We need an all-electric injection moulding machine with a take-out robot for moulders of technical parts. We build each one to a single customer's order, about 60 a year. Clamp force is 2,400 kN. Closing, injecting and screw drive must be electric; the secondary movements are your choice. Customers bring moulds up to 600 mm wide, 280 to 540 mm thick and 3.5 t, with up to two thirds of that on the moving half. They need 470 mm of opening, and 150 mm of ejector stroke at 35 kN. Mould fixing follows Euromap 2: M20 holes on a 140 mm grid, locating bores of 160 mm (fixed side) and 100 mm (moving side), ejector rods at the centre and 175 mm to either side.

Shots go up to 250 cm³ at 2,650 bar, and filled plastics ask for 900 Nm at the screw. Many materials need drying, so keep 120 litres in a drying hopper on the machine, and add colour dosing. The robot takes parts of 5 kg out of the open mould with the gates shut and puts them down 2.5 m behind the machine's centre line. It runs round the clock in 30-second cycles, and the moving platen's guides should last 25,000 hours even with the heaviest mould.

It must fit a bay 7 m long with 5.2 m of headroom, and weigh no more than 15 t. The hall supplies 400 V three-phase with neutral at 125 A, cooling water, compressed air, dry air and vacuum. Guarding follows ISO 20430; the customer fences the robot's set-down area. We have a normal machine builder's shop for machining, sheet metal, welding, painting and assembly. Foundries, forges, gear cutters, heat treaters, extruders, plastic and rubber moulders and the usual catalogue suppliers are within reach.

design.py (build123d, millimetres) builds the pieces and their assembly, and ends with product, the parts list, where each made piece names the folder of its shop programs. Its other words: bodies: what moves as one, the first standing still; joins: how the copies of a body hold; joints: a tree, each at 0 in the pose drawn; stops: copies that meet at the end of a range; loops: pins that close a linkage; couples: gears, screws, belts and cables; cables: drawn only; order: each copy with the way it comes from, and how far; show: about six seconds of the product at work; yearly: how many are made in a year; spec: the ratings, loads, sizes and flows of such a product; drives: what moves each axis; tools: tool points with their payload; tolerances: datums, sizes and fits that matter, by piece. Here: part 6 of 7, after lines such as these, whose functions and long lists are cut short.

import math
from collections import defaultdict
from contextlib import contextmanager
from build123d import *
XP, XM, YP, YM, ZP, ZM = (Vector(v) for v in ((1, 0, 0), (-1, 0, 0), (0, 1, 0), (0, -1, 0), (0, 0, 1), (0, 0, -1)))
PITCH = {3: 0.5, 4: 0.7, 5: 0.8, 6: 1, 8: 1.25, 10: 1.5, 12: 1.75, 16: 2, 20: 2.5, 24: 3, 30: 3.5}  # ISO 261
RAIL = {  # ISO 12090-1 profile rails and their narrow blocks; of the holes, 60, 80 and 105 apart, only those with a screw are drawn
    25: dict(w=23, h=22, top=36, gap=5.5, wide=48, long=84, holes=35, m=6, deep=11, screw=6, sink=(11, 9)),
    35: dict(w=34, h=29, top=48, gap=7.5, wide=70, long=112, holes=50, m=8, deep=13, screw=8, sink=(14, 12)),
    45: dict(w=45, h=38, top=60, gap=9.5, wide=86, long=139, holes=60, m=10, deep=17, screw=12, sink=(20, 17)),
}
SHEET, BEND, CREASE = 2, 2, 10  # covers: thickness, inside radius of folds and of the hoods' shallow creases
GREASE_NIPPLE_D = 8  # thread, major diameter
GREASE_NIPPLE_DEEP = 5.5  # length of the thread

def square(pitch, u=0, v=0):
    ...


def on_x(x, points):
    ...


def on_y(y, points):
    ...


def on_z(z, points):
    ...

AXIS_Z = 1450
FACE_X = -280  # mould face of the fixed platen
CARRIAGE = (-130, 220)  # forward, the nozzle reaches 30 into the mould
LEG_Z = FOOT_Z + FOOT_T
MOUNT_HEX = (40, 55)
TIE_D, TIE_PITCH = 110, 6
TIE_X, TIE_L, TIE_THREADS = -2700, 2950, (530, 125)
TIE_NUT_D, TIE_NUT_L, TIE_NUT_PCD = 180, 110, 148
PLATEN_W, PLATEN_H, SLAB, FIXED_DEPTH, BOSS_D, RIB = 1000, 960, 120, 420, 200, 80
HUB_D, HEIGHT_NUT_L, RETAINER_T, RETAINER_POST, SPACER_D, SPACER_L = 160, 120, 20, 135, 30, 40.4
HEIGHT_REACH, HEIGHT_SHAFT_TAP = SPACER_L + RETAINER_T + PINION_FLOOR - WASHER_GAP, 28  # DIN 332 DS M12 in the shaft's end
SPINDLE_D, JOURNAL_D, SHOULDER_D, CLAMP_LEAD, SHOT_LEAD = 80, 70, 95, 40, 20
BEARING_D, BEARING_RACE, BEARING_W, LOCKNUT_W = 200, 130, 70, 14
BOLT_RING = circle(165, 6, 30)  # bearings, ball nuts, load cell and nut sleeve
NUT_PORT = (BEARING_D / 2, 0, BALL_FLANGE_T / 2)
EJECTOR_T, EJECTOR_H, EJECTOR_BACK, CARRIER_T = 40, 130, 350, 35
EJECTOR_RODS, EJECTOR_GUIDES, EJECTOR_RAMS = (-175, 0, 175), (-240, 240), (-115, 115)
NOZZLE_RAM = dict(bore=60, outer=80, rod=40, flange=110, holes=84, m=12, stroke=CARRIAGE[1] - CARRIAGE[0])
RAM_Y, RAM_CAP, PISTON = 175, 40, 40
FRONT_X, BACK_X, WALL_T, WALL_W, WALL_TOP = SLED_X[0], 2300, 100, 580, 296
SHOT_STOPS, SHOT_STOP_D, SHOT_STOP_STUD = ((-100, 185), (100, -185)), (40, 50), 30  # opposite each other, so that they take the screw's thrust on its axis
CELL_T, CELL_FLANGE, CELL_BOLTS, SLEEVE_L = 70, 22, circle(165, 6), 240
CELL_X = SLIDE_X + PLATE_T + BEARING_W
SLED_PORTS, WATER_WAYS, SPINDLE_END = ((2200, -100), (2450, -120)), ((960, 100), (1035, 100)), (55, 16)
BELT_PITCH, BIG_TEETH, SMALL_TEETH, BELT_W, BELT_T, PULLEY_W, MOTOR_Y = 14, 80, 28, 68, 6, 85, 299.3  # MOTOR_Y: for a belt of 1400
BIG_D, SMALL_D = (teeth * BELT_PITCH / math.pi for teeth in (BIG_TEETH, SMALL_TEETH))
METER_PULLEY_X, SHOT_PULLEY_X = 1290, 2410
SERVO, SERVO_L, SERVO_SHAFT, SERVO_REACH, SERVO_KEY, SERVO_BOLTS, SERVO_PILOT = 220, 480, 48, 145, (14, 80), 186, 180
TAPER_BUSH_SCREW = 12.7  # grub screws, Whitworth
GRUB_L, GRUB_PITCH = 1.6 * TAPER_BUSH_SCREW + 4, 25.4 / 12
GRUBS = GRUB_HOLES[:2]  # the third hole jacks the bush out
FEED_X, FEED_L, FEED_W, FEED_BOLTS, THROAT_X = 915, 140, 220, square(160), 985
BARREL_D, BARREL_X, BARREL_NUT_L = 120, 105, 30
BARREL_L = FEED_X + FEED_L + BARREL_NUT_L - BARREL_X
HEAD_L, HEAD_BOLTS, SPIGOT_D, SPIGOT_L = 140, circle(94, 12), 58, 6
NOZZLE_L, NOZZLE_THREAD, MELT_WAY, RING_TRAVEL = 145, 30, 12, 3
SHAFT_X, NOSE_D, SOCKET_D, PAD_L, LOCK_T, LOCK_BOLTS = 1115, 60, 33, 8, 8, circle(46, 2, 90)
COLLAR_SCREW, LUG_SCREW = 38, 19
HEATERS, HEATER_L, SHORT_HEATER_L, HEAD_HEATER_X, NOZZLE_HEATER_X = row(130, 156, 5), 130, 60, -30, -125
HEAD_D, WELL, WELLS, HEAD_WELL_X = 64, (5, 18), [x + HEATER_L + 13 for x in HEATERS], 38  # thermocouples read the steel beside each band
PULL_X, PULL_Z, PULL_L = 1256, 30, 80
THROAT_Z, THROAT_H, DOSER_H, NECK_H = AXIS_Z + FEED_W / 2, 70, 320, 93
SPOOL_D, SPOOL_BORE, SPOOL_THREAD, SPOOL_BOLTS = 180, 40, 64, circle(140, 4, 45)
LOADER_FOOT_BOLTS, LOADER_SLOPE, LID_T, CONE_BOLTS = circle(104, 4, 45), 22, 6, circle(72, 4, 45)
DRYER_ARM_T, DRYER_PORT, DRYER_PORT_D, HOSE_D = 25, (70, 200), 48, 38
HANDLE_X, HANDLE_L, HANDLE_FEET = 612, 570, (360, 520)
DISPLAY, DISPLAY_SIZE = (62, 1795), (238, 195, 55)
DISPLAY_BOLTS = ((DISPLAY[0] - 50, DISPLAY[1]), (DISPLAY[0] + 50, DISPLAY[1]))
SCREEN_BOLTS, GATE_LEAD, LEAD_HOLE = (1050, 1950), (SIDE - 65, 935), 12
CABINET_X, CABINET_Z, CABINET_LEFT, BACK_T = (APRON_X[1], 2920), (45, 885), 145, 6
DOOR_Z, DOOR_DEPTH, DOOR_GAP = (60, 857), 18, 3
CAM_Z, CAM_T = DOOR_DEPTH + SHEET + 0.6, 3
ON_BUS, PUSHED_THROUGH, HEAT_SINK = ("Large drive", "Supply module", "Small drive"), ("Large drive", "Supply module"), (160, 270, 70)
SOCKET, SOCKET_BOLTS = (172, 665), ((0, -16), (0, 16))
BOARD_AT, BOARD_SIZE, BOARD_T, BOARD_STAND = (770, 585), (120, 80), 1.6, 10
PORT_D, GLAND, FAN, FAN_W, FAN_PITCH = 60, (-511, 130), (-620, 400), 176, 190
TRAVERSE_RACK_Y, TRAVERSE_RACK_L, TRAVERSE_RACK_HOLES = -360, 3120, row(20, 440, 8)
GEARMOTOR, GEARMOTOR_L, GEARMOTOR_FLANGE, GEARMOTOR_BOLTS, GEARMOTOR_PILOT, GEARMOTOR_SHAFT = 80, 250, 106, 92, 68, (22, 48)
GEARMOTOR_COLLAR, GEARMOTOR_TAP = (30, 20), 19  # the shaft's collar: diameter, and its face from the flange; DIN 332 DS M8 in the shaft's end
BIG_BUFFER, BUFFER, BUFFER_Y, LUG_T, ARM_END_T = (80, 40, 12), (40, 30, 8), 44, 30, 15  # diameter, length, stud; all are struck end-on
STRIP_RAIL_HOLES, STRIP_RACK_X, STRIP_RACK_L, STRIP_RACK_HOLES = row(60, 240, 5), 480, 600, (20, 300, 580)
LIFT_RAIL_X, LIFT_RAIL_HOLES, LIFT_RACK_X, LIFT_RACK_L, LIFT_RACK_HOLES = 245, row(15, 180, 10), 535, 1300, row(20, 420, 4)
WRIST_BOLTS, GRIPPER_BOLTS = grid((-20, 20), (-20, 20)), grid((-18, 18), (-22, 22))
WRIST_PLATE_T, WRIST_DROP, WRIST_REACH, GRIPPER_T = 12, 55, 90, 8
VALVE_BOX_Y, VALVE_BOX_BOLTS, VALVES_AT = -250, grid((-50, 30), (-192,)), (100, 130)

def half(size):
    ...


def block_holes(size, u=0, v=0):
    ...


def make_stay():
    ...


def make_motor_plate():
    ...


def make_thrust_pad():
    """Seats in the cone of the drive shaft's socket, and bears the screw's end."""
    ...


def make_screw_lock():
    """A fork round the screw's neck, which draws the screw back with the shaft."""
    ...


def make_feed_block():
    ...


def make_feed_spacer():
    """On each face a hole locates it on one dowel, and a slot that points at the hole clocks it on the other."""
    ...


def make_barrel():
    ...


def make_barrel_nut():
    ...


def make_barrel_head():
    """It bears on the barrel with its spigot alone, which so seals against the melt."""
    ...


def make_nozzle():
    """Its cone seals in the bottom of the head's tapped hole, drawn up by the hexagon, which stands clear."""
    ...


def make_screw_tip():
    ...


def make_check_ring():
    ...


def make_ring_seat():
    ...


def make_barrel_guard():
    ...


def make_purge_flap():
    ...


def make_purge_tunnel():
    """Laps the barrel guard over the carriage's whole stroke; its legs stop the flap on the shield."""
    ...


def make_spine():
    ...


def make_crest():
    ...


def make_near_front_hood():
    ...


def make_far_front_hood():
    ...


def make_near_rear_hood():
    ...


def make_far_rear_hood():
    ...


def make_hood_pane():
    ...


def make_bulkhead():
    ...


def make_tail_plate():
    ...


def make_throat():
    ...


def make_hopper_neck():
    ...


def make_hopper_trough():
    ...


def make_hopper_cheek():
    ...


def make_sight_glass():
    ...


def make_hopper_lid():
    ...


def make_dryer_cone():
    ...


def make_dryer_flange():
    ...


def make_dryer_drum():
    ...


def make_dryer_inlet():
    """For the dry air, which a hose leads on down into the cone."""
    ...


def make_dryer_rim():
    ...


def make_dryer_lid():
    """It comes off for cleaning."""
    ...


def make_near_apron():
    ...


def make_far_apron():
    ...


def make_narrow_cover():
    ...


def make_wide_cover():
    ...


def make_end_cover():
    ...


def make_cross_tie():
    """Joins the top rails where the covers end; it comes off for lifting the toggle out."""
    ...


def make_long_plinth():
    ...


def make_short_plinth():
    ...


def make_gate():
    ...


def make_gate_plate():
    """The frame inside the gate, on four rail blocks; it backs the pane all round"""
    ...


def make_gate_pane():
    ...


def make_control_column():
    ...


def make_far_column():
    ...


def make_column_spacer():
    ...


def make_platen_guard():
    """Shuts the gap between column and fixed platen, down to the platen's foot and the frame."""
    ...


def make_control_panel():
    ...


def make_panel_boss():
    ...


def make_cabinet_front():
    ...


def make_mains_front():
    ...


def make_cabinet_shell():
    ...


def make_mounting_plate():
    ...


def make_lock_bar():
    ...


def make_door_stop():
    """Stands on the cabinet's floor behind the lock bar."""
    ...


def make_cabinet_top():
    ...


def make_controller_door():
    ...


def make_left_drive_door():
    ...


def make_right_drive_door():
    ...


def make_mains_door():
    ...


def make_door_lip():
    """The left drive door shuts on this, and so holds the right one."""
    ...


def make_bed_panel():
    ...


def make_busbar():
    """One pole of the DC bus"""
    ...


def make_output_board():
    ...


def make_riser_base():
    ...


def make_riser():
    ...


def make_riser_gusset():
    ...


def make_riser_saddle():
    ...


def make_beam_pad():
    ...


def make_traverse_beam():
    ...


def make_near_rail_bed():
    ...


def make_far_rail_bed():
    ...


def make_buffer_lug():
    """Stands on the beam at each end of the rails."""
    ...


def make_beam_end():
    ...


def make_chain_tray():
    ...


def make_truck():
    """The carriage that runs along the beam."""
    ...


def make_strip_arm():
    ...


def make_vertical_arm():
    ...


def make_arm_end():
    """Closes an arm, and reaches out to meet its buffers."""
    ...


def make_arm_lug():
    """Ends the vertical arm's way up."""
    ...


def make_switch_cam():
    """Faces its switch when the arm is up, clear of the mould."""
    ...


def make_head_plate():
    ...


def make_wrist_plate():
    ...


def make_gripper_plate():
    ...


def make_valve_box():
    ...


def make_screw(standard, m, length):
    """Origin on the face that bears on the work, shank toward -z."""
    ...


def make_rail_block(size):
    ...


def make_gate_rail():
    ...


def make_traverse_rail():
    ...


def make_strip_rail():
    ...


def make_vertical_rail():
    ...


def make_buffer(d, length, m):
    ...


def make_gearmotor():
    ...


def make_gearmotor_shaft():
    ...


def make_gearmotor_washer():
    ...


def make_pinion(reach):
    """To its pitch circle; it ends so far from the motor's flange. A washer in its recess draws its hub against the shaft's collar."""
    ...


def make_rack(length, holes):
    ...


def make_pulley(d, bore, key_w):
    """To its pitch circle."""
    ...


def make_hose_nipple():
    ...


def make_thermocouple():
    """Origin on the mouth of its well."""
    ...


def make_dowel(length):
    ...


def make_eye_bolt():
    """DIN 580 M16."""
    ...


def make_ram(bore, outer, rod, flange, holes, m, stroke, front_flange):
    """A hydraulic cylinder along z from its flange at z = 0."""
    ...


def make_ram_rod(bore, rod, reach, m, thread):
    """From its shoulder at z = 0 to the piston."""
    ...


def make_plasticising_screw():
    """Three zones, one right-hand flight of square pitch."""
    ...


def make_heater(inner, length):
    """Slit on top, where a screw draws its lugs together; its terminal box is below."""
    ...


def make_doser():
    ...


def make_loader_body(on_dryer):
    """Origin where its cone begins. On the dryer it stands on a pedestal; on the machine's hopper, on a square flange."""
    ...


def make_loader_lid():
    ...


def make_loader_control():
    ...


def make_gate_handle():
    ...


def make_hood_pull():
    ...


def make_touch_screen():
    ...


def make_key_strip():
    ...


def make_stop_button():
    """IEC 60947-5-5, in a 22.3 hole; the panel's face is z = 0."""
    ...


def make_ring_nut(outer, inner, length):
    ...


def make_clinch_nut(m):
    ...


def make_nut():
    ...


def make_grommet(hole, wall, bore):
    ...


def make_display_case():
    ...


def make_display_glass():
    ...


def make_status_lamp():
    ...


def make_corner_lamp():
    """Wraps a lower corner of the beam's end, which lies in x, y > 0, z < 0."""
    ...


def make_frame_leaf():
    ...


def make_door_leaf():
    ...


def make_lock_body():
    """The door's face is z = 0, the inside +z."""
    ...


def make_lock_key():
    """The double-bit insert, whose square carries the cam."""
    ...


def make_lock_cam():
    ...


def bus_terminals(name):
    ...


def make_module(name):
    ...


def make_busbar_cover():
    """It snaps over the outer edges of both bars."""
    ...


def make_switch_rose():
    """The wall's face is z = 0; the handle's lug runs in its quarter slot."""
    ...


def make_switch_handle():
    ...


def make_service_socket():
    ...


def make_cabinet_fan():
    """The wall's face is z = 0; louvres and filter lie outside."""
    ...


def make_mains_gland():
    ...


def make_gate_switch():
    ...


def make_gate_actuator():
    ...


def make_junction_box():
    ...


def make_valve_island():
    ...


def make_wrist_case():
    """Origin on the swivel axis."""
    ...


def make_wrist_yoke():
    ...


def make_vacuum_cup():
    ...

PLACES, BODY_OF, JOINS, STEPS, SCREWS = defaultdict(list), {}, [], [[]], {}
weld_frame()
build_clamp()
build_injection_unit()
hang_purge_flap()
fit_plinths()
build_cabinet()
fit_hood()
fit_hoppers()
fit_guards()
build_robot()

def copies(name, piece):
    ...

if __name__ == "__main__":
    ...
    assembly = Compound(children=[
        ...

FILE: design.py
        *copies("Eye bolt", make_eye_bolt()),  # Eye bolt
        *copies("Short dowel", make_dowel(30)),  # Short dowel
        *copies("Stay", make_stay()),  # Stay
        *copies("Spindle pulley", make_pulley(BIG_D, *SPINDLE_END)),  # Spindle pulley
        *copies("Motor plate", make_motor_plate()),  # Motor plate
        *copies("Bulkhead", make_bulkhead()),  # Bulkhead
        *copies("Thrust pad", make_thrust_pad()),  # Thrust pad
        *copies("Plasticising screw", make_plasticising_screw()),  # Plasticising screw
        *copies("Screw lock", make_screw_lock()),  # Screw lock
        *copies("Screw tip", make_screw_tip()),  # Screw tip
        *copies("Check ring", make_check_ring()),  # Check ring
        *copies("Ring seat", make_ring_seat()),  # Ring seat
        *copies("Feed spacer", make_feed_spacer()),  # Feed spacer
        *copies("Barrel", make_barrel()),  # Barrel
        *copies("Barrel nut", make_barrel_nut()),  # Barrel nut
        *copies("Feed block", make_feed_block()),  # Feed block
        *copies("Hose nipple", make_hose_nipple()),  # Hose nipple
        *copies("Barrel heater", make_heater(BARREL_D, HEATER_L)),  # Barrel heater
        *copies("Barrel head", make_barrel_head()),  # Barrel head
        *copies("Head heater", make_heater(HEAD_D, SHORT_HEATER_L)),  # Head heater
        *copies("Thermocouple", make_thermocouple()),  # Thermocouple
        *copies("Nozzle", make_nozzle()),  # Nozzle
        *copies("Nozzle heater", make_heater(36, SHORT_HEATER_L)),  # Nozzle heater
        *copies("Barrel guard", make_barrel_guard()),  # Barrel guard
        *copies("Nozzle cylinder", make_ram(**NOZZLE_RAM, front_flange=False)),  # Nozzle cylinder
        *copies("Nozzle piston rod", make_ram_rod(NOZZLE_RAM["bore"], NOZZLE_RAM["rod"], FRONT_X - RAM_CAP - PISTON + CARRIAGE[0] - FACE_X - SLAB, 30, 42)),  # Nozzle piston rod
        *copies("Purge flap", make_purge_flap()),  # Purge flap
        *copies("Purge tunnel", make_purge_tunnel()),  # Purge tunnel
        *copies("Long plinth", make_long_plinth()),  # Long plinth
        *copies("Short plinth", make_short_plinth()),  # Short plinth
        *copies("Mounting plate", make_mounting_plate()),  # Mounting plate
        *copies("Cabinet shell", make_cabinet_shell()),  # Cabinet shell
        *copies("Clinch nut M5", make_clinch_nut(5)),  # Clinch nut M5
        *copies("Cabinet front", make_cabinet_front()),  # Cabinet front
        *copies("Mains front", make_mains_front()),  # Mains front
        *copies("Service socket", make_service_socket()),  # Service socket
        *copies("Clinch nut M4", make_clinch_nut(4)),  # Clinch nut M4
        *copies("Lock bar", make_lock_bar()),  # Lock bar
        *copies("Door stop", make_door_stop()),  # Door stop
        *copies("Cabinet fan", make_cabinet_fan()),  # Cabinet fan
        *copies("Mains gland", make_mains_gland()),  # Mains gland
        *copies("Gland nut", make_ring_nut(75, 63, 8)),  # Gland nut
        *copies("Grommet", make_grommet(PORT_D, BACK_T, PORT_D - 6)),  # Grommet
        *copies("Large drive", make_module("Large drive")),  # Large drive
        *copies("Supply module", make_module("Supply module")),  # Supply module
        *copies("Small drive", make_module("Small drive")),  # Small drive
        *copies("Line filter", make_module("Line filter")),  # Line filter
        *copies("Main contactor", make_module("Main contactor")),  # Main contactor
        *copies("Isolator", make_module("Isolator")),  # Isolator
        *copies("Circuit breakers", make_module("Circuit breakers")),  # Circuit breakers
        *copies("Heater breaker", make_module("Heater breaker")),  # Heater breaker
        *copies("Earth bar", make_module("Earth bar")),  # Earth bar
        *copies("Controller", make_module("Controller")),  # Controller
        *copies("Power supply", make_module("Power supply")),  # Power supply
        *copies("Safety relay", make_module("Safety relay")),  # Safety relay
        *copies("Heater relays", make_module("Heater relays")),  # Heater relays
        *copies("Busbar", make_busbar()),  # Busbar
        *copies("Busbar cover", make_busbar_cover()),  # Busbar cover
        *copies("Switch rose", make_switch_rose()),  # Switch rose
        *copies("Switch handle", make_switch_handle()),  # Switch handle
        *copies("Board spacer", make_ring_nut(6, 3.2, BOARD_STAND)),  # Board spacer
        *copies("Output board", make_output_board()),  # Output board
        *copies("Controller door", make_controller_door()),  # Controller door
        *copies("Lock body", make_lock_body()),  # Lock body
        *copies("Lock ring nut", make_ring_nut(26, 20, 4)),  # Lock ring nut
        *copies("Lock key", make_lock_key()),  # Lock key
        *copies("Nut", make_nut()),  # Nut
        *copies("Door leaf", make_door_leaf()),  # Door leaf
        *copies("Frame leaf", make_frame_leaf()),  # Frame leaf
        *copies("Lock cam", make_lock_cam()),  # Lock cam
        *copies("Right drive door", make_right_drive_door()),  # Right drive door
        *copies("Door lip", make_door_lip()),  # Door lip
        *copies("Left drive door", make_left_drive_door()),  # Left drive door
        *copies("Mains door", make_mains_door()),  # Mains door
        *copies("Cabinet top", make_cabinet_top()),  # Cabinet top
        *copies("Bed panel", make_bed_panel()),  # Bed panel
        *copies("Tail plate", make_tail_plate()),  # Tail plate
        *copies("Spine", make_spine()),  # Spine
        *copies("Crest", make_crest()),  # Crest
        *copies("Near front hood", make_near_front_hood()),  # Near front hood
        *copies("Hood pane", make_hood_pane()),  # Hood pane
        *copies("Hood pull", make_hood_pull()),  # Hood pull
        *copies("Far front hood", make_far_front_hood()),  # Far front hood
        *copies("Near rear hood", make_near_rear_hood()),  # Near rear hood
        *copies("Far rear hood", make_far_rear_hood()),  # Far rear hood
        *copies("Throat", make_throat()),  # Throat
        *copies("Doser", make_doser()),  # Doser
        *copies("Hopper neck", make_hopper_neck()),  # Hopper neck
        *copies("Hopper trough", make_hopper_trough()),  # Hopper trough
        *copies("Hopper cheek", make_hopper_cheek()),  # Hopper cheek
        *copies("Hopper lid", make_hopper_lid()),  # Hopper lid
        *copies("Sight glass", make_sight_glass()),  # Sight glass
        *copies("Loader body", make_loader_body(on_dryer=False)),  # Loader body
        *copies("Loader lid", make_loader_lid()),  # Loader lid
        *copies("Loader control", make_loader_control()),  # Loader control
        *copies("Dryer cone", make_dryer_cone()),  # Dryer cone
        *copies("Dryer flange", make_dryer_flange()),  # Dryer flange
        *copies("Dryer drum", make_dryer_drum()),  # Dryer drum
        *copies("Dryer rim", make_dryer_rim()),  # Dryer rim
        *copies("Dryer inlet", make_dryer_inlet()),  # Dryer inlet
        *copies("Dryer lid", make_dryer_lid()),  # Dryer lid
        *copies("Hose grommet", make_grommet(DRYER_PORT_D, LID_T, HOSE_D + 0.4)),  # Hose grommet
        *copies("Small grommet", make_grommet(LEAD_HOLE, SHEET, 5.4)),  # Small grommet
        *copies("Dryer loader body", make_loader_body(on_dryer=True)),  # Dryer loader body
        *copies("Gate switch", make_gate_switch()),  # Gate switch
        *copies("Near apron", make_near_apron()),  # Near apron
        *copies("Gate rail", make_gate_rail()),  # Gate rail
        *copies("Narrow cover", make_narrow_cover()),  # Narrow cover
        *copies("Wide cover", make_wide_cover()),  # Wide cover
        *copies("Platen guard", make_platen_guard()),  # Platen guard
        *copies("Column spacer", make_column_spacer()),  # Column spacer
        *copies("Control column", make_control_column()),  # Control column
        *copies("Display case", make_display_case()),  # Display case
        *copies("Display glass", make_display_glass()),  # Display glass
        *copies("Status lamp", make_status_lamp()),  # Status lamp
        *copies("Control panel", make_control_panel()),  # Control panel
        *copies("Panel boss", make_panel_boss()),  # Panel boss
        *copies("Touch screen", make_touch_screen()),  # Touch screen
        *copies("Key strip", make_key_strip()),  # Key strip
        *copies("Stop button", make_stop_button()),  # Stop button
        *copies("Button nut", make_ring_nut(30, 22, 5)),  # Button nut
        *copies("Gate plate", make_gate_plate()),  # Gate plate

        *copies("Rail block 25", make_rail_block(25)),  # Rail block 25
        *copies("Gate actuator", make_gate_actuator()),  # Gate actuator
        *copies("Gate", make_gate()),  # Gate
        *copies("Gate pane", make_gate_pane()),  # Gate pane
        *copies("Gate handle", make_gate_handle()),  # Gate handle
        *copies("Far apron", make_far_apron()),  # Far apron
        *copies("Far column", make_far_column()),  # Far column
        *copies("End cover", make_end_cover()),  # End cover
        *copies("Cross tie", make_cross_tie()),  # Cross tie
        *copies("Riser base", make_riser_base()),  # Riser base
        *copies("Riser", make_riser()),  # Riser
        *copies("Riser saddle", make_riser_saddle()),  # Riser saddle
        *copies("Riser gusset", make_riser_gusset()),  # Riser gusset
        *copies("Traverse beam", make_traverse_beam()),  # Traverse beam
        *copies("Beam pad", make_beam_pad()),  # Beam pad
        *copies("Near rail bed", make_near_rail_bed()),  # Near rail bed
        *copies("Far rail bed", make_far_rail_bed()),  # Far rail bed
        *copies("Buffer lug", make_buffer_lug()),  # Buffer lug
        *copies("Traverse buffer", make_buffer(*BIG_BUFFER)),  # Traverse buffer
        *copies("Traverse rail", make_traverse_rail()),  # Traverse rail
        *copies("Traverse rack", make_rack(TRAVERSE_RACK_L, TRAVERSE_RACK_HOLES)),  # Traverse rack
        *copies("Chain tray", make_chain_tray()),  # Chain tray
        *copies("Truck", make_truck()),  # Truck
        *copies("Arm buffer", make_buffer(*BUFFER)),  # Arm buffer
        *copies("Strip arm", make_strip_arm()),  # Strip arm
        *copies("Strip rail", make_strip_rail()),  # Strip rail
        *copies("Strip rack", make_rack(STRIP_RACK_L, STRIP_RACK_HOLES)),  # Strip rack
        *copies("Head plate", make_head_plate()),  # Head plate
        *copies("Arm end", make_arm_end()),  # Arm end
        *copies("Vertical arm", make_vertical_arm()),  # Vertical arm
        *copies("Vertical rail", make_vertical_rail()),  # Vertical rail
        *copies("Vertical rack", make_rack(LIFT_RACK_L, LIFT_RACK_HOLES)),  # Vertical rack
        *copies("Arm lug", make_arm_lug()),  # Arm lug
        *copies("Switch cam", make_switch_cam()),  # Switch cam
        *copies("Wrist plate", make_wrist_plate()),  # Wrist plate
        *copies("Wrist case", make_wrist_case()),  # Wrist case
        *copies("Wrist yoke", make_wrist_yoke()),  # Wrist yoke
        *copies("Gripper plate", make_gripper_plate()),  # Gripper plate
        *copies("Vacuum cup", make_vacuum_cup()),  # Vacuum cup
        *copies("Gearmotor", make_gearmotor()),  # Gearmotor
        *copies("Gearmotor shaft", make_gearmotor_shaft()),  # Gearmotor shaft
        *copies("Gearmotor washer", make_gearmotor_washer()),  # Gearmotor washer
        *copies("Vertical pinion", make_pinion(56)),  # Vertical pinion
        *copies("Strip pinion", make_pinion(68)),  # Strip pinion
        *copies("Valve island", make_valve_island()),  # Valve island
        *copies("Valve box", make_valve_box()),  # Valve box
        *copies("Junction box", make_junction_box()),  # Junction box
        *copies("Traverse pinion", make_pinion(55)),  # Traverse pinion
        *copies("Beam end", make_beam_end()),  # Beam end
        *copies("Corner lamp", make_corner_lamp()),  # Corner lamp
        *copies("Countersunk screw M5x20", make_screw("ISO10642", 5, 20)),  # Countersunk screw M5x20
        *copies("Countersunk screw M6x25", make_screw("ISO10642", 6, 25)),  # Countersunk screw M6x25
        *copies("Countersunk screw M8x30", make_screw("ISO10642", 8, 30)),  # Countersunk screw M8x30
        *copies("Countersunk screw M8x60", make_screw("ISO10642", 8, 60)),  # Countersunk screw M8x60
        *copies("Countersunk screw M10x45", make_screw("ISO10642", 10, 45)),  # Countersunk screw M10x45
        *copies("Countersunk screw M8x20", make_screw("ISO10642", 8, 20)),  # Countersunk screw M8x20
        *copies("Countersunk screw M12x30", make_screw("ISO10642", 12, 30)),  # Countersunk screw M12x30
        *copies("Hex bolt M6x12", make_screw("ISO4017", 6, 12)),  # Hex bolt M6x12
        *copies("Hex bolt M6x16", make_screw("ISO4017", 6, 16)),  # Hex bolt M6x16
        *copies("Hex bolt M8x16", make_screw("ISO4017", 8, 16)),  # Hex bolt M8x16
        *copies("Hex bolt M8x25", make_screw("ISO4017", 8, 25)),  # Hex bolt M8x25
        *copies("Hex bolt M12x40", make_screw("ISO4017", 12, 40)),  # Hex bolt M12x40
        *copies("Cap screw M3x16", make_screw("ISO4762", 3, 16)),  # Cap screw M3x16
        *copies("Cap screw M4x10", make_screw("ISO4762", 4, 10)),  # Cap screw M4x10
        *copies("Cap screw M5x10", make_screw("ISO4762", 5, 10)),  # Cap screw M5x10
        *copies("Cap screw M5x12", make_screw("ISO4762", 5, 12)),  # Cap screw M5x12
        *copies("Cap screw M5x16", make_screw("ISO4762", 5, 16)),  # Cap screw M5x16
        *copies("Cap screw M5x20", make_screw("ISO4762", 5, 20)),  # Cap screw M5x20
        *copies("Cap screw M6x12", make_screw("ISO4762", 6, 12)),  # Cap screw M6x12
        *copies("Cap screw M6x16", make_screw("ISO4762", 6, 16)),  # Cap screw M6x16
        *copies("Cap screw M6x20", make_screw("ISO4762", 6, 20)),  # Cap screw M6x20
        *copies("Cap screw M6x25", make_screw("ISO4762", 6, 25)),  # Cap screw M6x25
        *copies("Cap screw M6x30", make_screw("ISO4762", 6, 30)),  # Cap screw M6x30
        *copies("Cap screw M8x16", make_screw("ISO4762", 8, 16)),  # Cap screw M8x16
        *copies("Cap screw M8x20", make_screw("ISO4762", 8, 20)),  # Cap screw M8x20
        *copies("Cap screw M8x25", make_screw("ISO4762", 8, 25)),  # Cap screw M8x25
        *copies("Cap screw M8x30", make_screw("ISO4762", 8, 30)),  # Cap screw M8x30
        *copies("Cap screw M8x35", make_screw("ISO4762", 8, 35)),  # Cap screw M8x35
        *copies("Cap screw M8x40", make_screw("ISO4762", 8, 40)),  # Cap screw M8x40
        *copies("Cap screw M8x45", make_screw("ISO4762", 8, 45)),  # Cap screw M8x45
        *copies("Cap screw M8x75", make_screw("ISO4762", 8, 75)),  # Cap screw M8x75
        *copies("Cap screw M10x40", make_screw("ISO4762", 10, 40)),  # Cap screw M10x40
        *copies("Cap screw M10x45", make_screw("ISO4762", 10, 45)),  # Cap screw M10x45
        *copies("Cap screw M10x55", make_screw("ISO4762", 10, 55)),  # Cap screw M10x55
        *copies("Cap screw M10x65", make_screw("ISO4762", 10, 65)),  # Cap screw M10x65
        *copies("Cap screw M12x30", make_screw("ISO4762", 12, 30)),  # Cap screw M12x30
        *copies("Cap screw M12x35", make_screw("ISO4762", 12, 35)),  # Cap screw M12x35
        *copies("Cap screw M12x40", make_screw("ISO4762", 12, 40)),  # Cap screw M12x40
        *copies("Cap screw M12x45", make_screw("ISO4762", 12, 45)),  # Cap screw M12x45
        *copies("Cap screw M12x50", make_screw("ISO4762", 12, 50)),  # Cap screw M12x50
        *copies("Cap screw M12x55", make_screw("ISO4762", 12, 55)),  # Cap screw M12x55
        *copies("Cap screw M12x70", make_screw("ISO4762", 12, 70)),  # Cap screw M12x70
        *copies("Cap screw M12x80", make_screw("ISO4762", 12, 80)),  # Cap screw M12x80
        *copies("Cap screw M12x90", make_screw("ISO4762", 12, 90)),  # Cap screw M12x90
        *copies("Cap screw M12x130", make_screw("ISO4762", 12, 130)),  # Cap screw M12x130
        *copies("Cap screw M12x140", make_screw("ISO4762", 12, 140)),  # Cap screw M12x140
        *copies("Cap screw M16x45", make_screw("ISO4762", 16, 45)),  # Cap screw M16x45
        *copies("Cap screw M16x50", make_screw("ISO4762", 16, 50)),  # Cap screw M16x50
        *copies("Cap screw M16x60", make_screw("ISO4762", 16, 60)),  # Cap screw M16x60
        *copies("Cap screw M16x70", make_screw("ISO4762", 16, 70)),  # Cap screw M16x70
        *copies("Cap screw M20x50", make_screw("ISO4762", 20, 50)),  # Cap screw M20x50
        *copies("Cap screw M20x55", make_screw("ISO4762", 20, 55)),  # Cap screw M20x55
        *copies("Cap screw M20x90", make_screw("ISO4762", 20, 90)),  # Cap screw M20x90
        *copies("Cap screw M20x140", make_screw("ISO4762", 20, 140)),  # Cap screw M20x140
        *copies("Cap screw M20x300", make_screw("ISO4762", 20, 300)),  # Cap screw M20x300
        *copies("Button screw M4x8", make_screw("ISO7380", 4, 8)),  # Button screw M4x8
        *copies("Button screw M4x12", make_screw("ISO7380", 4, 12)),  # Button screw M4x12
        *copies("Button screw M5x8", make_screw("ISO7380", 5, 8)),  # Button screw M5x8
        *copies("Button screw M5x12", make_screw("ISO7380", 5, 12)),  # Button screw M5x12
        *copies("Button screw M6x10", make_screw("ISO7380", 6, 10)),  # Button screw M6x10
        *copies("Button screw M6x12", make_screw("ISO7380", 6, 12)),  # Button screw M6x12
        *copies("Button screw M6x70", make_screw("ISO7380", 6, 70)),  # Button screw M6x70
    ])

# ================================================================ the product
PIECES = {}
PALE, BLUE, DARK, RED, WHITE = "#d9d6cf paint", "#14207a paint", "#26282c paint", "#6e1220 paint", "#ecebe6 paint"
S355, DC01, C45, ALLOY, INOX = "structural steel S355", "steel DC01", "steel C45", "alloy steel 42CrMo4", "stainless steel 304"


def made(material, finish, *names):
    for name in names:
        PIECES[name] = {"folder": name.lower().replace(" ", "_"), "material": material, "finish": finish}


def bought(what, material, finish, **grams):
    for name, mass in grams.items():
        PIECES[name.replace("_", " ")] = {"bought": what, "material": material, "finish": finish, "grams": mass}


def threads(name, male, d, points, way, length, pitch=None):
    PIECES[name].setdefault("threads", []).extend(
        {"male": male, "d": d, "pitch": pitch or PITCH[d], "from": list(Vector(p)), "to": list(Vector(p) + way * length)} for p in points
    )


made(S355, PALE, "Clamp beam", "Cross beam", "Cross tube", "Leg", "Leg foot", "Post foot", "Rail seat", "Platen pad", "Bed post", "Bed beam", "Beam cap", "Bed tie")
made(S355, PALE, "Sill", "Bed stub", "Bed seat", "Stand plate", "Stand post", "Pack tray", "Dryer column", "Dryer arm", "Lower carrier", "Near carrier", "Far carrier")
made(S355, PALE, "Cover post", "Corner post", "Column post", "Top rail", "Cross rail", "Lock bar", "Door stop")
made(S355, PALE, "Riser base", "Riser", "Riser gusset", "Riser saddle", "Beam pad", "Traverse beam")
made("cast steel", BLUE, "Fixed platen", "Moving platen", "Rear platen")
made(S355, BLUE, "Rear link", "Front link", "Crosshead link", "Crosshead", "Retainer", "Height plate", "Ejector plate", "Ejector carrier", "Guard arm")
made(S355, PALE, "Sled", "Front wall", "Back wall", "Slide shoe", "Slide plate", "Motor plate", "Spine", "Crest")
made(S355, "blackened steel", "Keeper", "Spacer", "Link spacer", "Arm spacer", "Tie bar lock", "Stop ring", "End cap", "Jack block", "Screw lock")
made("wear steel 450 HB", "blackened steel", "Guard rack")
made(ALLOY, "chrome", "Tie bar")  # 42CrMo4 comes as quenched and tempered bar
made(ALLOY, "steel", "Rear pin", "Link pin", "Arm pin", "Crosshead pin", "Drive shaft", "Thrust pad")
made("hot-work steel X38CrMoV5-1", "steel", "Barrel", "Barrel head", "Nozzle", "Screw tip", "Check ring", "Ring seat")  # hardened and tempered
made(C45, "steel", "Guide rod", "Ejector guide", "Ejector rod", "Ring gear", "Height pinion")
made(C45, "steel", "Tie nut", "Stay")
made(ALLOY, "steel", "Front stop", "Rear stop")
made(C45, "blackened steel", "Nut sleeve", "Barrel nut")
made(S355, "nickel", "Feed block", "Feed spacer")
made("phosphor bronze", "bronze", "Height nut", "Ring guide", "Toggle bush", "Small bush", "Guide bush", "Ejector bush")
made(DC01, PALE, "Near front hood", "Far front hood", "Near rear hood", "Far rear hood", "Bulkhead", "Tail plate", "Near apron", "Far apron", "Narrow cover", "Wide cover")
made(DC01, PALE, "End cover", "Long plinth", "Short plinth", "Cabinet front", "Cabinet shell", "Door lip", "Bed panel")
made(DC01, PALE, "Controller door", "Left drive door", "Right drive door", "Mains door")
made(DC01, BLUE, "Gate", "Control column", "Far column", "Platen guard")
made(DC01, DARK, "Control panel", "Beam end", "Chain tray")
made(DC01, WHITE, "Valve box")
made("mild steel S235", PALE, "Mounting plate")
made("mild steel S235", DARK, "Panel boss")
made(INOX, "stainless steel", "Barrel guard", "Cabinet top", "Hopper neck", "Hopper trough", "Hopper cheek", "Hopper lid", "Dryer cone", "Dryer flange", "Dryer drum", "Dryer lid")
made("aluminium 6061-T6", "aluminium", "Throat", "Gate plate", "Column spacer", "Truck", "Head plate", "Wrist plate", "Gripper plate")
made("aluminium 6063-T6", "aluminium", "Strip arm", "Vertical arm")
made("PC", "clear", "Gate pane", "Sight glass")
made("acrylic", "#15171a plastic", "Hood pane")
made("FR4", "green", "Output board")
made(S355, PALE, "Service shelf", "Near rail bed", "Far rail bed", "Buffer lug")
made(S355, BLUE, "Rack hook")
made(S355, "blackened steel", "Switch cam")
made("phosphor bronze", "bronze", "Tie bar bush")
made(DC01, PALE, "Purge shield", "Purge flap", "Purge tunnel", "Mains front", "Cross tie")
made(INOX, "stainless steel", "Dryer rim", "Dryer inlet")
made("aluminium 6061-T6", "aluminium", "Arm end", "Arm lug")
made("copper", "tin", "Busbar")
made(C45, "blackened steel", "Pinion washer", "Gearmotor washer")

for name, standard in SCREWS.items():  # cap screws are class 12.9; all threads that stand still are set with thread locker, except on the hot barrel
    PIECES[name] = {"bought": standard}
for name, standard in (("Nut", "ISO4032 M5"), ("Mount nut", "ISO4032 M24"), ("Clinch nut M4", "CLINCH M4"), ("Clinch nut M5", "CLINCH M5"), ("Short dowel", "ISO2338 10x30"), ("Long dowel", "ISO2338 10x50")):
    PIECES[name] = {"bought": standard}
bought("heavy washer DIN 6340 13 x 35 x 5", "steel", "blackened steel", Motor_washer=32)
bought("profile rail size 45 for roller blocks", "steel", "steel", Platen_rail=21000, Carriage_rail=24000)
bought("profile rail size 35", "steel", "steel", Injection_rail=3800, Strip_rail=6700)
bought("profile rail size 25", "steel", "steel", Gate_rail=7700, Traverse_rail=11200, Vertical_rail=5400)
for size, runs_on, mass in ((45, "roller", 2700), (35, "ball", 1150), (25, "ball", 510)):
    bought(f"sealed {runs_on} runner block for profile rail size {size}", "steel", "steel", **{f"Rail_block_{size}": mass})
    threads(f"Rail block {size}", False, RAIL[size]["m"], on_z(RAIL[size]["top"], block_holes(size)), ZM, RAIL[size]["deep"])
bought("polyurethane end buffer 20 x 30 with M8 stud", "steel", "black rubber", End_stop=25)
bought("cellular polyurethane buffer 80 x 40 with M12 stud", "steel", "black rubber", Traverse_buffer=260)
bought("cellular polyurethane buffer 40 x 30 with M8 stud", "steel", "black rubber", Arm_buffer=55)
bought("machine levelling mount 150, M24 stem with hexagon, 40 kN", "steel", DARK, Levelling_mount=4200)
bought("inductive proximity switch M18, 24 V", "brass", "nickel", Proximity_switch=90)
bought("thin nut M18 x 1", "brass", "nickel", Switch_nut=8)
bought("double-direction thrust bearing for screw drives 70 x 200 x 70, sealed, with pilots", "steel", "steel", Thrust_bearing=10400, Thrust_bearing_ring=4200)
bought("sealed ball bearing 65 x 120 x 23 (6213)", "steel", "steel", Support_bearing=600, Support_bearing_ring=400)
bought("sealed needle roller bearing 90 x 120 x 26", "steel", "steel", Needle_bearing=480, Needle_bearing_ring=300)
bought("eye bolt DIN580 M16, 700 kg, steel C15E, zinc-plated", "steel", "zinc steel", Eye_bolt=273)
bought("grease nipple M8x1, DIN 71412 A, straight", "steel", "zinc steel", Grease_nipple=4.4)
bought("self-locking shaft nut M70 x 2", "steel", "blackened steel", Lock_nut=260)
bought("heavy-duty ball screw 80 x 40", "steel", "steel", Clamp_spindle=33000, Clamp_ball_nut=16000)
bought("heavy-duty ball screw 80 x 20", "steel", "steel", Injection_spindle=23000, Injection_ball_nut=16000)
bought("hollow-shaft torque motor 400 V, 600 Nm, 1200 Nm peak, with absolute encoder and brake", "steel", DARK, Clamp_motor=150000, Clamp_rotor=45000)
bought("servo motor 400 V, 160 Nm, 430 Nm peak, with absolute encoder and brake", "steel", DARK, Servo_motor=105000, Servo_shaft=14000)
bought("planetary servo gearmotor 400 V, 60 Nm, 150 Nm peak, with multi-turn absolute encoder and brake", "steel", DARK, Height_motor=11000, Height_motor_shaft=2500)
bought("planetary servo gearmotor 400 V, 5.4 Nm, 16 Nm peak, 5 to 1, with multi-turn absolute encoder and brake", "aluminium", DARK, Gearmotor=5200, Gearmotor_shaft=900)
bought("rack and pinion set, module 2, 3120 long", "steel", "steel", Traverse_rack=8800, Traverse_pinion=500)
bought("rack and pinion set, module 2, 600 long", "steel", "steel", Strip_rack=1700, Strip_pinion=620)
bought("rack and pinion set, module 2, 1300 long", "steel", "steel", Vertical_rack=3700, Vertical_pinion=510)
# racks, pinions, pulleys and belts are drawn to their pitch lines and ball screws plain
bought("toothed pulley 14M, 80 teeth, bore 70", "steel", "blackened steel", Screw_pulley=40000)
bought("toothed pulley 14M, 80 teeth, bore 55", "steel", "blackened steel", Spindle_pulley=41000)
bought("toothed pulley 14M, 28 teeth, for taper bush 2517", "steel", "blackened steel", Small_pulley=5000)
bought("taper bush 2517, bore 48", "cast iron", "blackened steel", Taper_bush=1037)
bought("grub screw 1/2 BSW x 1", "steel", "blackened steel", Bush_screw=20)
bought("toothed belt 14M, 1400 long, 68 wide, carbon cord", "rubber", "black rubber", Belt=760)
bought("parallel key DIN 6885 A 20 x 12 x 70", "steel", "steel", Parallel_key=125)
bought("oil metering valve M8 x 1 for a 4 mm line", "brass", "brass", Metering_valve=12)
bought("screw-in coupling M12 x 1.5 for a 10 mm water hose", "brass", "nickel", Hose_nipple=18)
bought("nitrided three-zone plasticising screw 40, 22 D", "steel", "steel", Plasticising_screw=6000)
bought("two-flange load cell 400 kN, 24 V", "steel", "steel", Load_cell=8200)
bought("clamping shaft collar 60", "steel", "blackened steel", Shaft_collar=520)
bought("hydraulic cylinder 50 x 180, 160 bar, with stroke transducer", "steel", DARK, Ejector_cylinder=5800)
bought("hydraulic cylinder 50 x 180, 160 bar, with stroke transducer", "steel", "chrome", Ejector_piston_rod=1900)
bought("hydraulic cylinder 60 x 350, 160 bar, with long rod", "steel", WHITE, Nozzle_cylinder=10500)
bought("hydraulic cylinder 60 x 350, 160 bar, with long rod", "steel", "chrome", Nozzle_piston_rod=12400)
bought("ceramic band heater 120 x 130, 230 V 2300 W, with thermal cut-out", "stainless steel", "stainless steel", Barrel_heater=1900)
bought("band heater 64 x 60, 230 V 600 W, with thermal cut-out", "stainless steel", "stainless steel", Head_heater=420)
bought("spring-loaded thermocouple type J, M8 x 1", "stainless steel", "stainless steel", Thermocouple=18)
bought("nozzle band heater 36 x 60, 230 V 350 W, with thermocouple and thermal cut-out", "stainless steel", "stainless steel", Nozzle_heater=220)
bought("colour dosing unit with magnet drawer, slide gate and drain, 24 V 60 W", "aluminium", RED, Doser=12000)
LOADER = "vacuum hopper loader 6 l, 24 V"
bought(LOADER, "stainless steel", "stainless steel", Loader_body=4700, Dryer_loader_body=5000)
bought(LOADER, "aluminium", RED, Loader_lid=1800, Loader_control=700)
bought("tubular guard handle 570", "aluminium", "aluminium", Gate_handle=520)
bought("bridge handle 80", "PA6", "black plastic", Hood_pull=45)
bought("21.5 inch panel touch screen, 24 V 30 W", "glass", "#dfe6ea plastic", Touch_screen=3200)
bought("self-adhesive membrane keypad with card reader", "PET", "#55595e plastic", Key_strip=90)
bought("emergency stop button 22 mm, two NC contacts", "PA6", "#c8201a plastic", Stop_button=70)
bought("ring nut M22 x 1.5", "PA6", "black plastic", Button_nut=4)
bought("process monitor 10 inch, 24 V 12 W", "ABS", "#c9c9c4 plastic", Display_case=1500)
bought("process monitor 10 inch, 24 V 12 W", "glass", "#4d5a5c plastic", Display_glass=120)
bought("LED status lamp, 24 V 4 W", "PC", "#25e07a plastic", Status_lamp=180)
bought("self-adhesive LED corner lamp, 24 V 2 W", "PC", "#25e07a plastic", Corner_lamp=70)
bought("surface hinge 36 x 43", "zinc", "zinc steel", Frame_leaf=26, Door_leaf=24)
bought("quarter-turn lock housing M20", "zinc", "chrome", Lock_body=28)
bought("ring nut M20 x 1", "steel", "zinc steel", Lock_ring_nut=6)
bought("double-bit insert with O-ring for a quarter-turn lock", "zinc", "chrome", Lock_key=18)
bought("cam 46 for a quarter-turn lock", "steel", "zinc steel", Lock_cam=22)
for name, what, mass in (
    ("Large drive", "servo drive, 400 V class, 90 A, 220 A peak, with safe torque off, brake output and fan-cooled push-through heat sink", 18000),
    ("Supply module", "supply module 400 V, 120 A, with fan-cooled push-through heat sink", 19000),
    ("Small drive", "servo drive, 400 V class, 9 A, 27 A peak, with safe torque off and brake output", 3400),
    ("Brake resistor", "brake resistor 12 ohm, 3 kW, in a guard cage, with thermal switch", 7500),
    ("Line filter", "line filter for three phases and neutral, 400 V, 130 A", 5500),
    ("Main contactor", "contactor 400 V, 150 A, coil 24 V", 2500),
    ("Isolator", "side-operated four-pole switch disconnector with fuses, 400 V, 125 A", 2100),
    ("Circuit breakers", "three-pole circuit breaker 400 V, 6 A", 350),
    ("Heater breaker", "three-pole circuit breaker 400 V, 25 A", 350),
    ("Earth bar", "protective earth terminal bar", 250),
    ("Controller", "machine and robot controller with inputs and outputs, 24 V 40 W", 2600),
    ("Power supply", "power supply 24 V, 20 A, with electronic fuses", 1300),
    ("Safety relay", "two-channel safety relay with circuits for stop buttons, gates, purge flap and the robot's fence, 24 V", 320),
    ("Heater relays", "seven solid-state relays 230 V, 25 A, with fuses and thermocouple inputs, on a heat sink", 2600),
):
    bought(what, "aluminium", "#8d9094 paint", **{name: mass})
bought("spacer sleeve 3.2 x 6 x 10", "PA6", "white plastic", Board_spacer=0.3)
bought("push-in cable grommet 60", "rubber", "black rubber", Grommet=9)
bought("push-in grommet 48 for a hose of 38", "silicone", "black rubber", Hose_grommet=8)
bought("push-in cable grommet 12", "rubber", "black rubber", Small_grommet=0.8)
bought("filter fan 204, 120 m3/h, 24 V 20 W, with finger guard", "PA6", "#c9c9c4 plastic", Cabinet_fan=900)
bought("clip-on cover for two busbars", "PVC", "#9a9c9e plastic", Busbar_cover=410)
HANDLE = "padlockable rotary handle with detent and shaft for a switch disconnector"
bought(HANDLE, "PA6", "#e8c21a plastic", Switch_rose=45)
bought(HANDLE, "PA6", "#c8201a plastic", Switch_handle=70)
bought("flanged service socket with flap, 230 V", "PA6", "#2a6fc0 plastic", Service_socket=50)
bought("conduit gland M63", "PA6", "#9a9c9e plastic", Mains_gland=150)
bought("lock nut M63 x 1.5", "PA6", "#9a9c9e plastic", Gland_nut=20)
bought("servo-hydraulic power pack 400 V 4 kW, 13 kW peak, 160 bar, 48 l/min, with valves 24 V", "steel", DARK, Hydraulic_pack=125000)
bought("central lubrication pump 24 V 50 W", "aluminium", DARK, Lubricator=3200)
bought("cooling water manifold with four flow regulators", "brass", "brass", Water_manifold=3400)
bought("coded safety switch, 24 V, two channels", "PA6", "#c8201a plastic", Gate_switch=90)
bought("coded actuator for a safety switch", "PA6", "#c8201a plastic", Gate_actuator=60)
bought("solenoid guard bolt 24 V 30 W, spring applied, hardened plunger 32, with position switch", "steel", DARK, Guard_bolt=2200, Guard_plunger=930)
bought("air service unit with shut-off valve, filter and regulator, 6 bar", "aluminium", "aluminium", Air_unit=900)
bought("junction box with terminals and cable glands", "aluminium", "#8d9094 paint", Junction_box=1300)
bought("valve island with vacuum generators, 24 V 6 W", "aluminium", "aluminium", Valve_island=900)
bought("pneumatic rotary actuator (swivel cylinder) 90 degrees, 20 Nm, with end switches", "aluminium", "aluminium", Wrist_case=1300, Wrist_yoke=450)
bought("bellows vacuum cup 40 with M8 stem", "aluminium", "#2a4fb0 plastic", Vacuum_cup=30)

ORIGIN = [(0, 0, 0)]
threads("End stop", True, 8, ORIGIN, ZM, 12)
for name, (_, _, m) in (("Traverse buffer", BIG_BUFFER), ("Arm buffer", BUFFER)):
    threads(name, True, m, ORIGIN, ZM, 2 * m)
threads("Eye bolt", True, 16, ORIGIN, ZM, 27)
threads("Grease nipple", True, GREASE_NIPPLE_D, ORIGIN, ZM, GREASE_NIPPLE_DEEP, 1)
threads("Thermocouple", True, 8, [(0, 0, 1)], ZM, 9, 1)
threads("Load cell", False, 12, on_z(0, BOLT_RING), ZP, CELL_FLANGE)
for name in ("Clamp ball nut", "Injection ball nut"):
    threads(name, False, 8, [NUT_PORT], XM, 10, 1)
threads("Levelling mount", True, 24, [(0, 0, MOUNT_HEX[1])], ZP, LEG_Z + 30 - MOUNT_HEX[1])
threads("Switch nut", False, 18, ORIGIN, ZP, 4, 1)
threads("Metering valve", True, 8, [(0, 0, 1)], ZM, 9, 1)
threads("Hose nipple", True, 12, [(0, 0, 1)], ZM, 11, 1.5)
threads("Junction box", False, 6, on_z(0, VALVE_BOX_BOLTS), ZP, 12)
threads("Injection spindle", False, 20, [(0, 0, BACK_X - BEARING_W - SHOT_PULLEY_X - PULLEY_W)], ZP, 42)
threads("Proximity switch", True, 18, ORIGIN, ZM, 100, 1)
threads("Lock nut", False, JOURNAL_D, ORIGIN, ZP, LOCKNUT_W, 2)
for name in ("Clamp spindle", "Injection spindle"):
    threads(name, True, JOURNAL_D, [(0, 0, -BEARING_W)], ZM, 20, 2)
threads("Shaft collar", False, 6, [(-1, COLLAR_SCREW, 10)], XM, 24)
threads("Barrel heater", False, 6, [(-1.5, BARREL_D / 2 + LUG_SCREW, HEATER_L / 2)], XM, 10.5)
for name, d in (("Head heater", HEAD_D), ("Nozzle heater", 36)):
    threads(name, False, 6, [(-1.5, d / 2 + LUG_SCREW, SHORT_HEATER_L / 2)], XM, 10.5)
threads("Servo motor", False, 12, on_z(0, square(SERVO_BOLTS)), ZM, 30)
threads("Small pulley", False, TAPER_BUSH_SCREW, on_z(0, GRUBS), ZP, GRUB_L + 6, GRUB_PITCH)
threads("Bush screw", True, TAPER_BUSH_SCREW, ORIGIN, ZP, GRUB_L, GRUB_PITCH)
threads("Gearmotor shaft", False, 8, [(0, 0, GEARMOTOR_SHAFT[1])], ZM, GEARMOTOR_TAP)
threads("Height motor shaft", False, 12, [(0, 0, HEIGHT_REACH)], ZM, HEIGHT_SHAFT_TAP)
threads("Ejector piston rod", True, 20, ORIGIN, ZM, 30)
threads("Nozzle piston rod", True, 30, ORIGIN, ZM, 42)
threads("Doser", False, SPOOL_THREAD, [(0, 0, DOSER_H)], ZM, 24, 2)
threads("Gate handle", False, 6, [(0, 0, z) for z in HANDLE_FEET], YM, 14)
threads("Hood pull", False, 5, [(0, 0, z) for z in half(PULL_L)], YM, 12)
threads("Stop button", True, 22, ORIGIN, ZM, 13, 1.5)
threads("Button nut", False, 22, ORIGIN, ZP, 5, 1.5)
threads("Display case", False, 5, [(x - DISPLAY[0], 0, z - DISPLAY[1]) for x, z in DISPLAY_BOLTS], YM, 12)
threads("Status lamp", False, 4, [(x, 0, 0) for x in (-40, 40)], ZP, 10)
threads("Lock body", True, 20, ORIGIN, ZP, DOOR_DEPTH, 1)
threads("Lock ring nut", False, 20, ORIGIN, ZP, 4, 1)
threads("Lock key", False, 5, [(0, 0, CAM_Z + CAM_T - 0.1)], ZM, 11.9)
threads("Service socket", False, 4, on_y(0, SOCKET_BOLTS), YM, 10)
for name in ON_BUS:
    threads(name, False, 6, bus_terminals(name), YP, 12)
threads("Mains gland", True, 63, ORIGIN, ZM, 14, 1.5)
threads("Gland nut", False, 63, ORIGIN, ZP, 8, 1.5)
threads("Wrist case", False, 6, on_z(WRIST_DROP, WRIST_BOLTS), ZM, 12)
threads("Wrist yoke", False, 6, on_z(-WRIST_REACH, GRIPPER_BOLTS), ZP, 14)
threads("Plasticising screw", False, 16, ORIGIN, ZP, 30)
threads("Vacuum cup", True, 8, ORIGIN, ZP, 18)
# threads between made pieces
threads("Tie bar", True, TIE_D, ORIGIN, ZP, TIE_THREADS[0], TIE_PITCH)
threads("Tie bar", True, TIE_D, [(0, 0, TIE_L)], ZM, TIE_THREADS[1], TIE_PITCH)
threads("Tie nut", False, TIE_D, ORIGIN, ZP, TIE_NUT_L, TIE_PITCH)
threads("Height nut", False, TIE_D, ORIGIN, ZM, HEIGHT_NUT_L, TIE_PITCH)
threads("Ejector guide", True, 24, [(0, 0, EJECTOR_BACK - SLAB + 6)], ZP, 28)
threads("Moving platen", False, 24, [(-SLAB, y, 0) for y in EJECTOR_GUIDES], XP, 40)
threads("Ejector rod", True, 16, [(0, 0, -4)], ZM, 24)
threads("Ejector plate", False, 16, [(0, y, 0) for y in EJECTOR_RODS], XP, EJECTOR_T)
threads("Drive shaft", True, JOURNAL_D, [(0, 0, CELL_X - SHAFT_X)], ZP, 20, 2)
threads("Screw tip", True, 16, ORIGIN, ZP, 25)  # left-hand, as in the screw, so that the melt's drag tightens it; the list knows no hand
threads("Barrel", True, BARREL_D, [(0, 0, BARREL_L)], ZM, BARREL_NUT_L + 6, 2)
threads("Barrel nut", False, BARREL_D, ORIGIN, ZP, BARREL_NUT_L, 2)
threads("Barrel head", False, NOZZLE_THREAD, [(0, 0, -HEAD_L)], ZP, NOZZLE_THREAD, 2)
threads("Nozzle", True, NOZZLE_THREAD, [(0, 0, 4)], ZP, NOZZLE_THREAD - 8, 2)
for stop, wall, x, way in (("Front stop", "Front wall", WALL_T, XM), ("Rear stop", "Back wall", 0, XP)):
    threads(stop, True, 20, [(0, 0, -5)], ZM, SHOT_STOP_STUD - 5)
    threads(wall, False, 20, on_x(x, SHOT_STOPS), way, SHOT_STOP_STUD + 4)
threads("Feed block", False, SPOOL_THREAD, [(THROAT_X - FEED_X, 0, FEED_W / 2)], ZM, 24, 2)
for name in ("Throat", "Hopper neck"):
    threads(name, True, SPOOL_THREAD, [(0, 0, -4)], ZM, 16, 2)

JOINTS, STOPS, LOOPS, COUPLES, DRIVES = [], [], [], [], []


def joint(name, kind, on, moves, point, axis, span=None, stops=(), **more):
    JOINTS.append({"name": name, "type": kind, "on": on, "moves": moves, "at": list(Vector(point)), "axis": list(axis), **({"range": list(span)} if span else {}), **more})
    STOPS.extend({"joint": name, "at": end, "between": list(pair)} for end, pair in zip(span or (), stops) if pair)


def drive(name, fixed, moving, rated, peak, speed, brake=True):
    DRIVES.append({"joint": name, "by": [fixed, moving], "rated": rated, "peak": peak, "speed": speed, "brake": brake})


def couple(follows, leads, first, second, **how):
    COUPLES.append({"follows": follows, "drive": leads, "between": [first, second], **how})


def nearest(piece, point, body=None):
    named = {f"{piece}-{k}": place.position for k, place in enumerate(PLACES[piece], 1)}
    return min((copy for copy in named if body in (None, BODY_OF[copy])), key=lambda copy: (named[copy] - Vector(point)).length)


def stop_pair(point, size, body):
    """The buffer at the point and the rail block that it stops."""
    return nearest("End stop", point), nearest(f"Rail block {size}", point, body)


def centre(x, y=0, z=0):
    return x, y, AXIS_Z + z
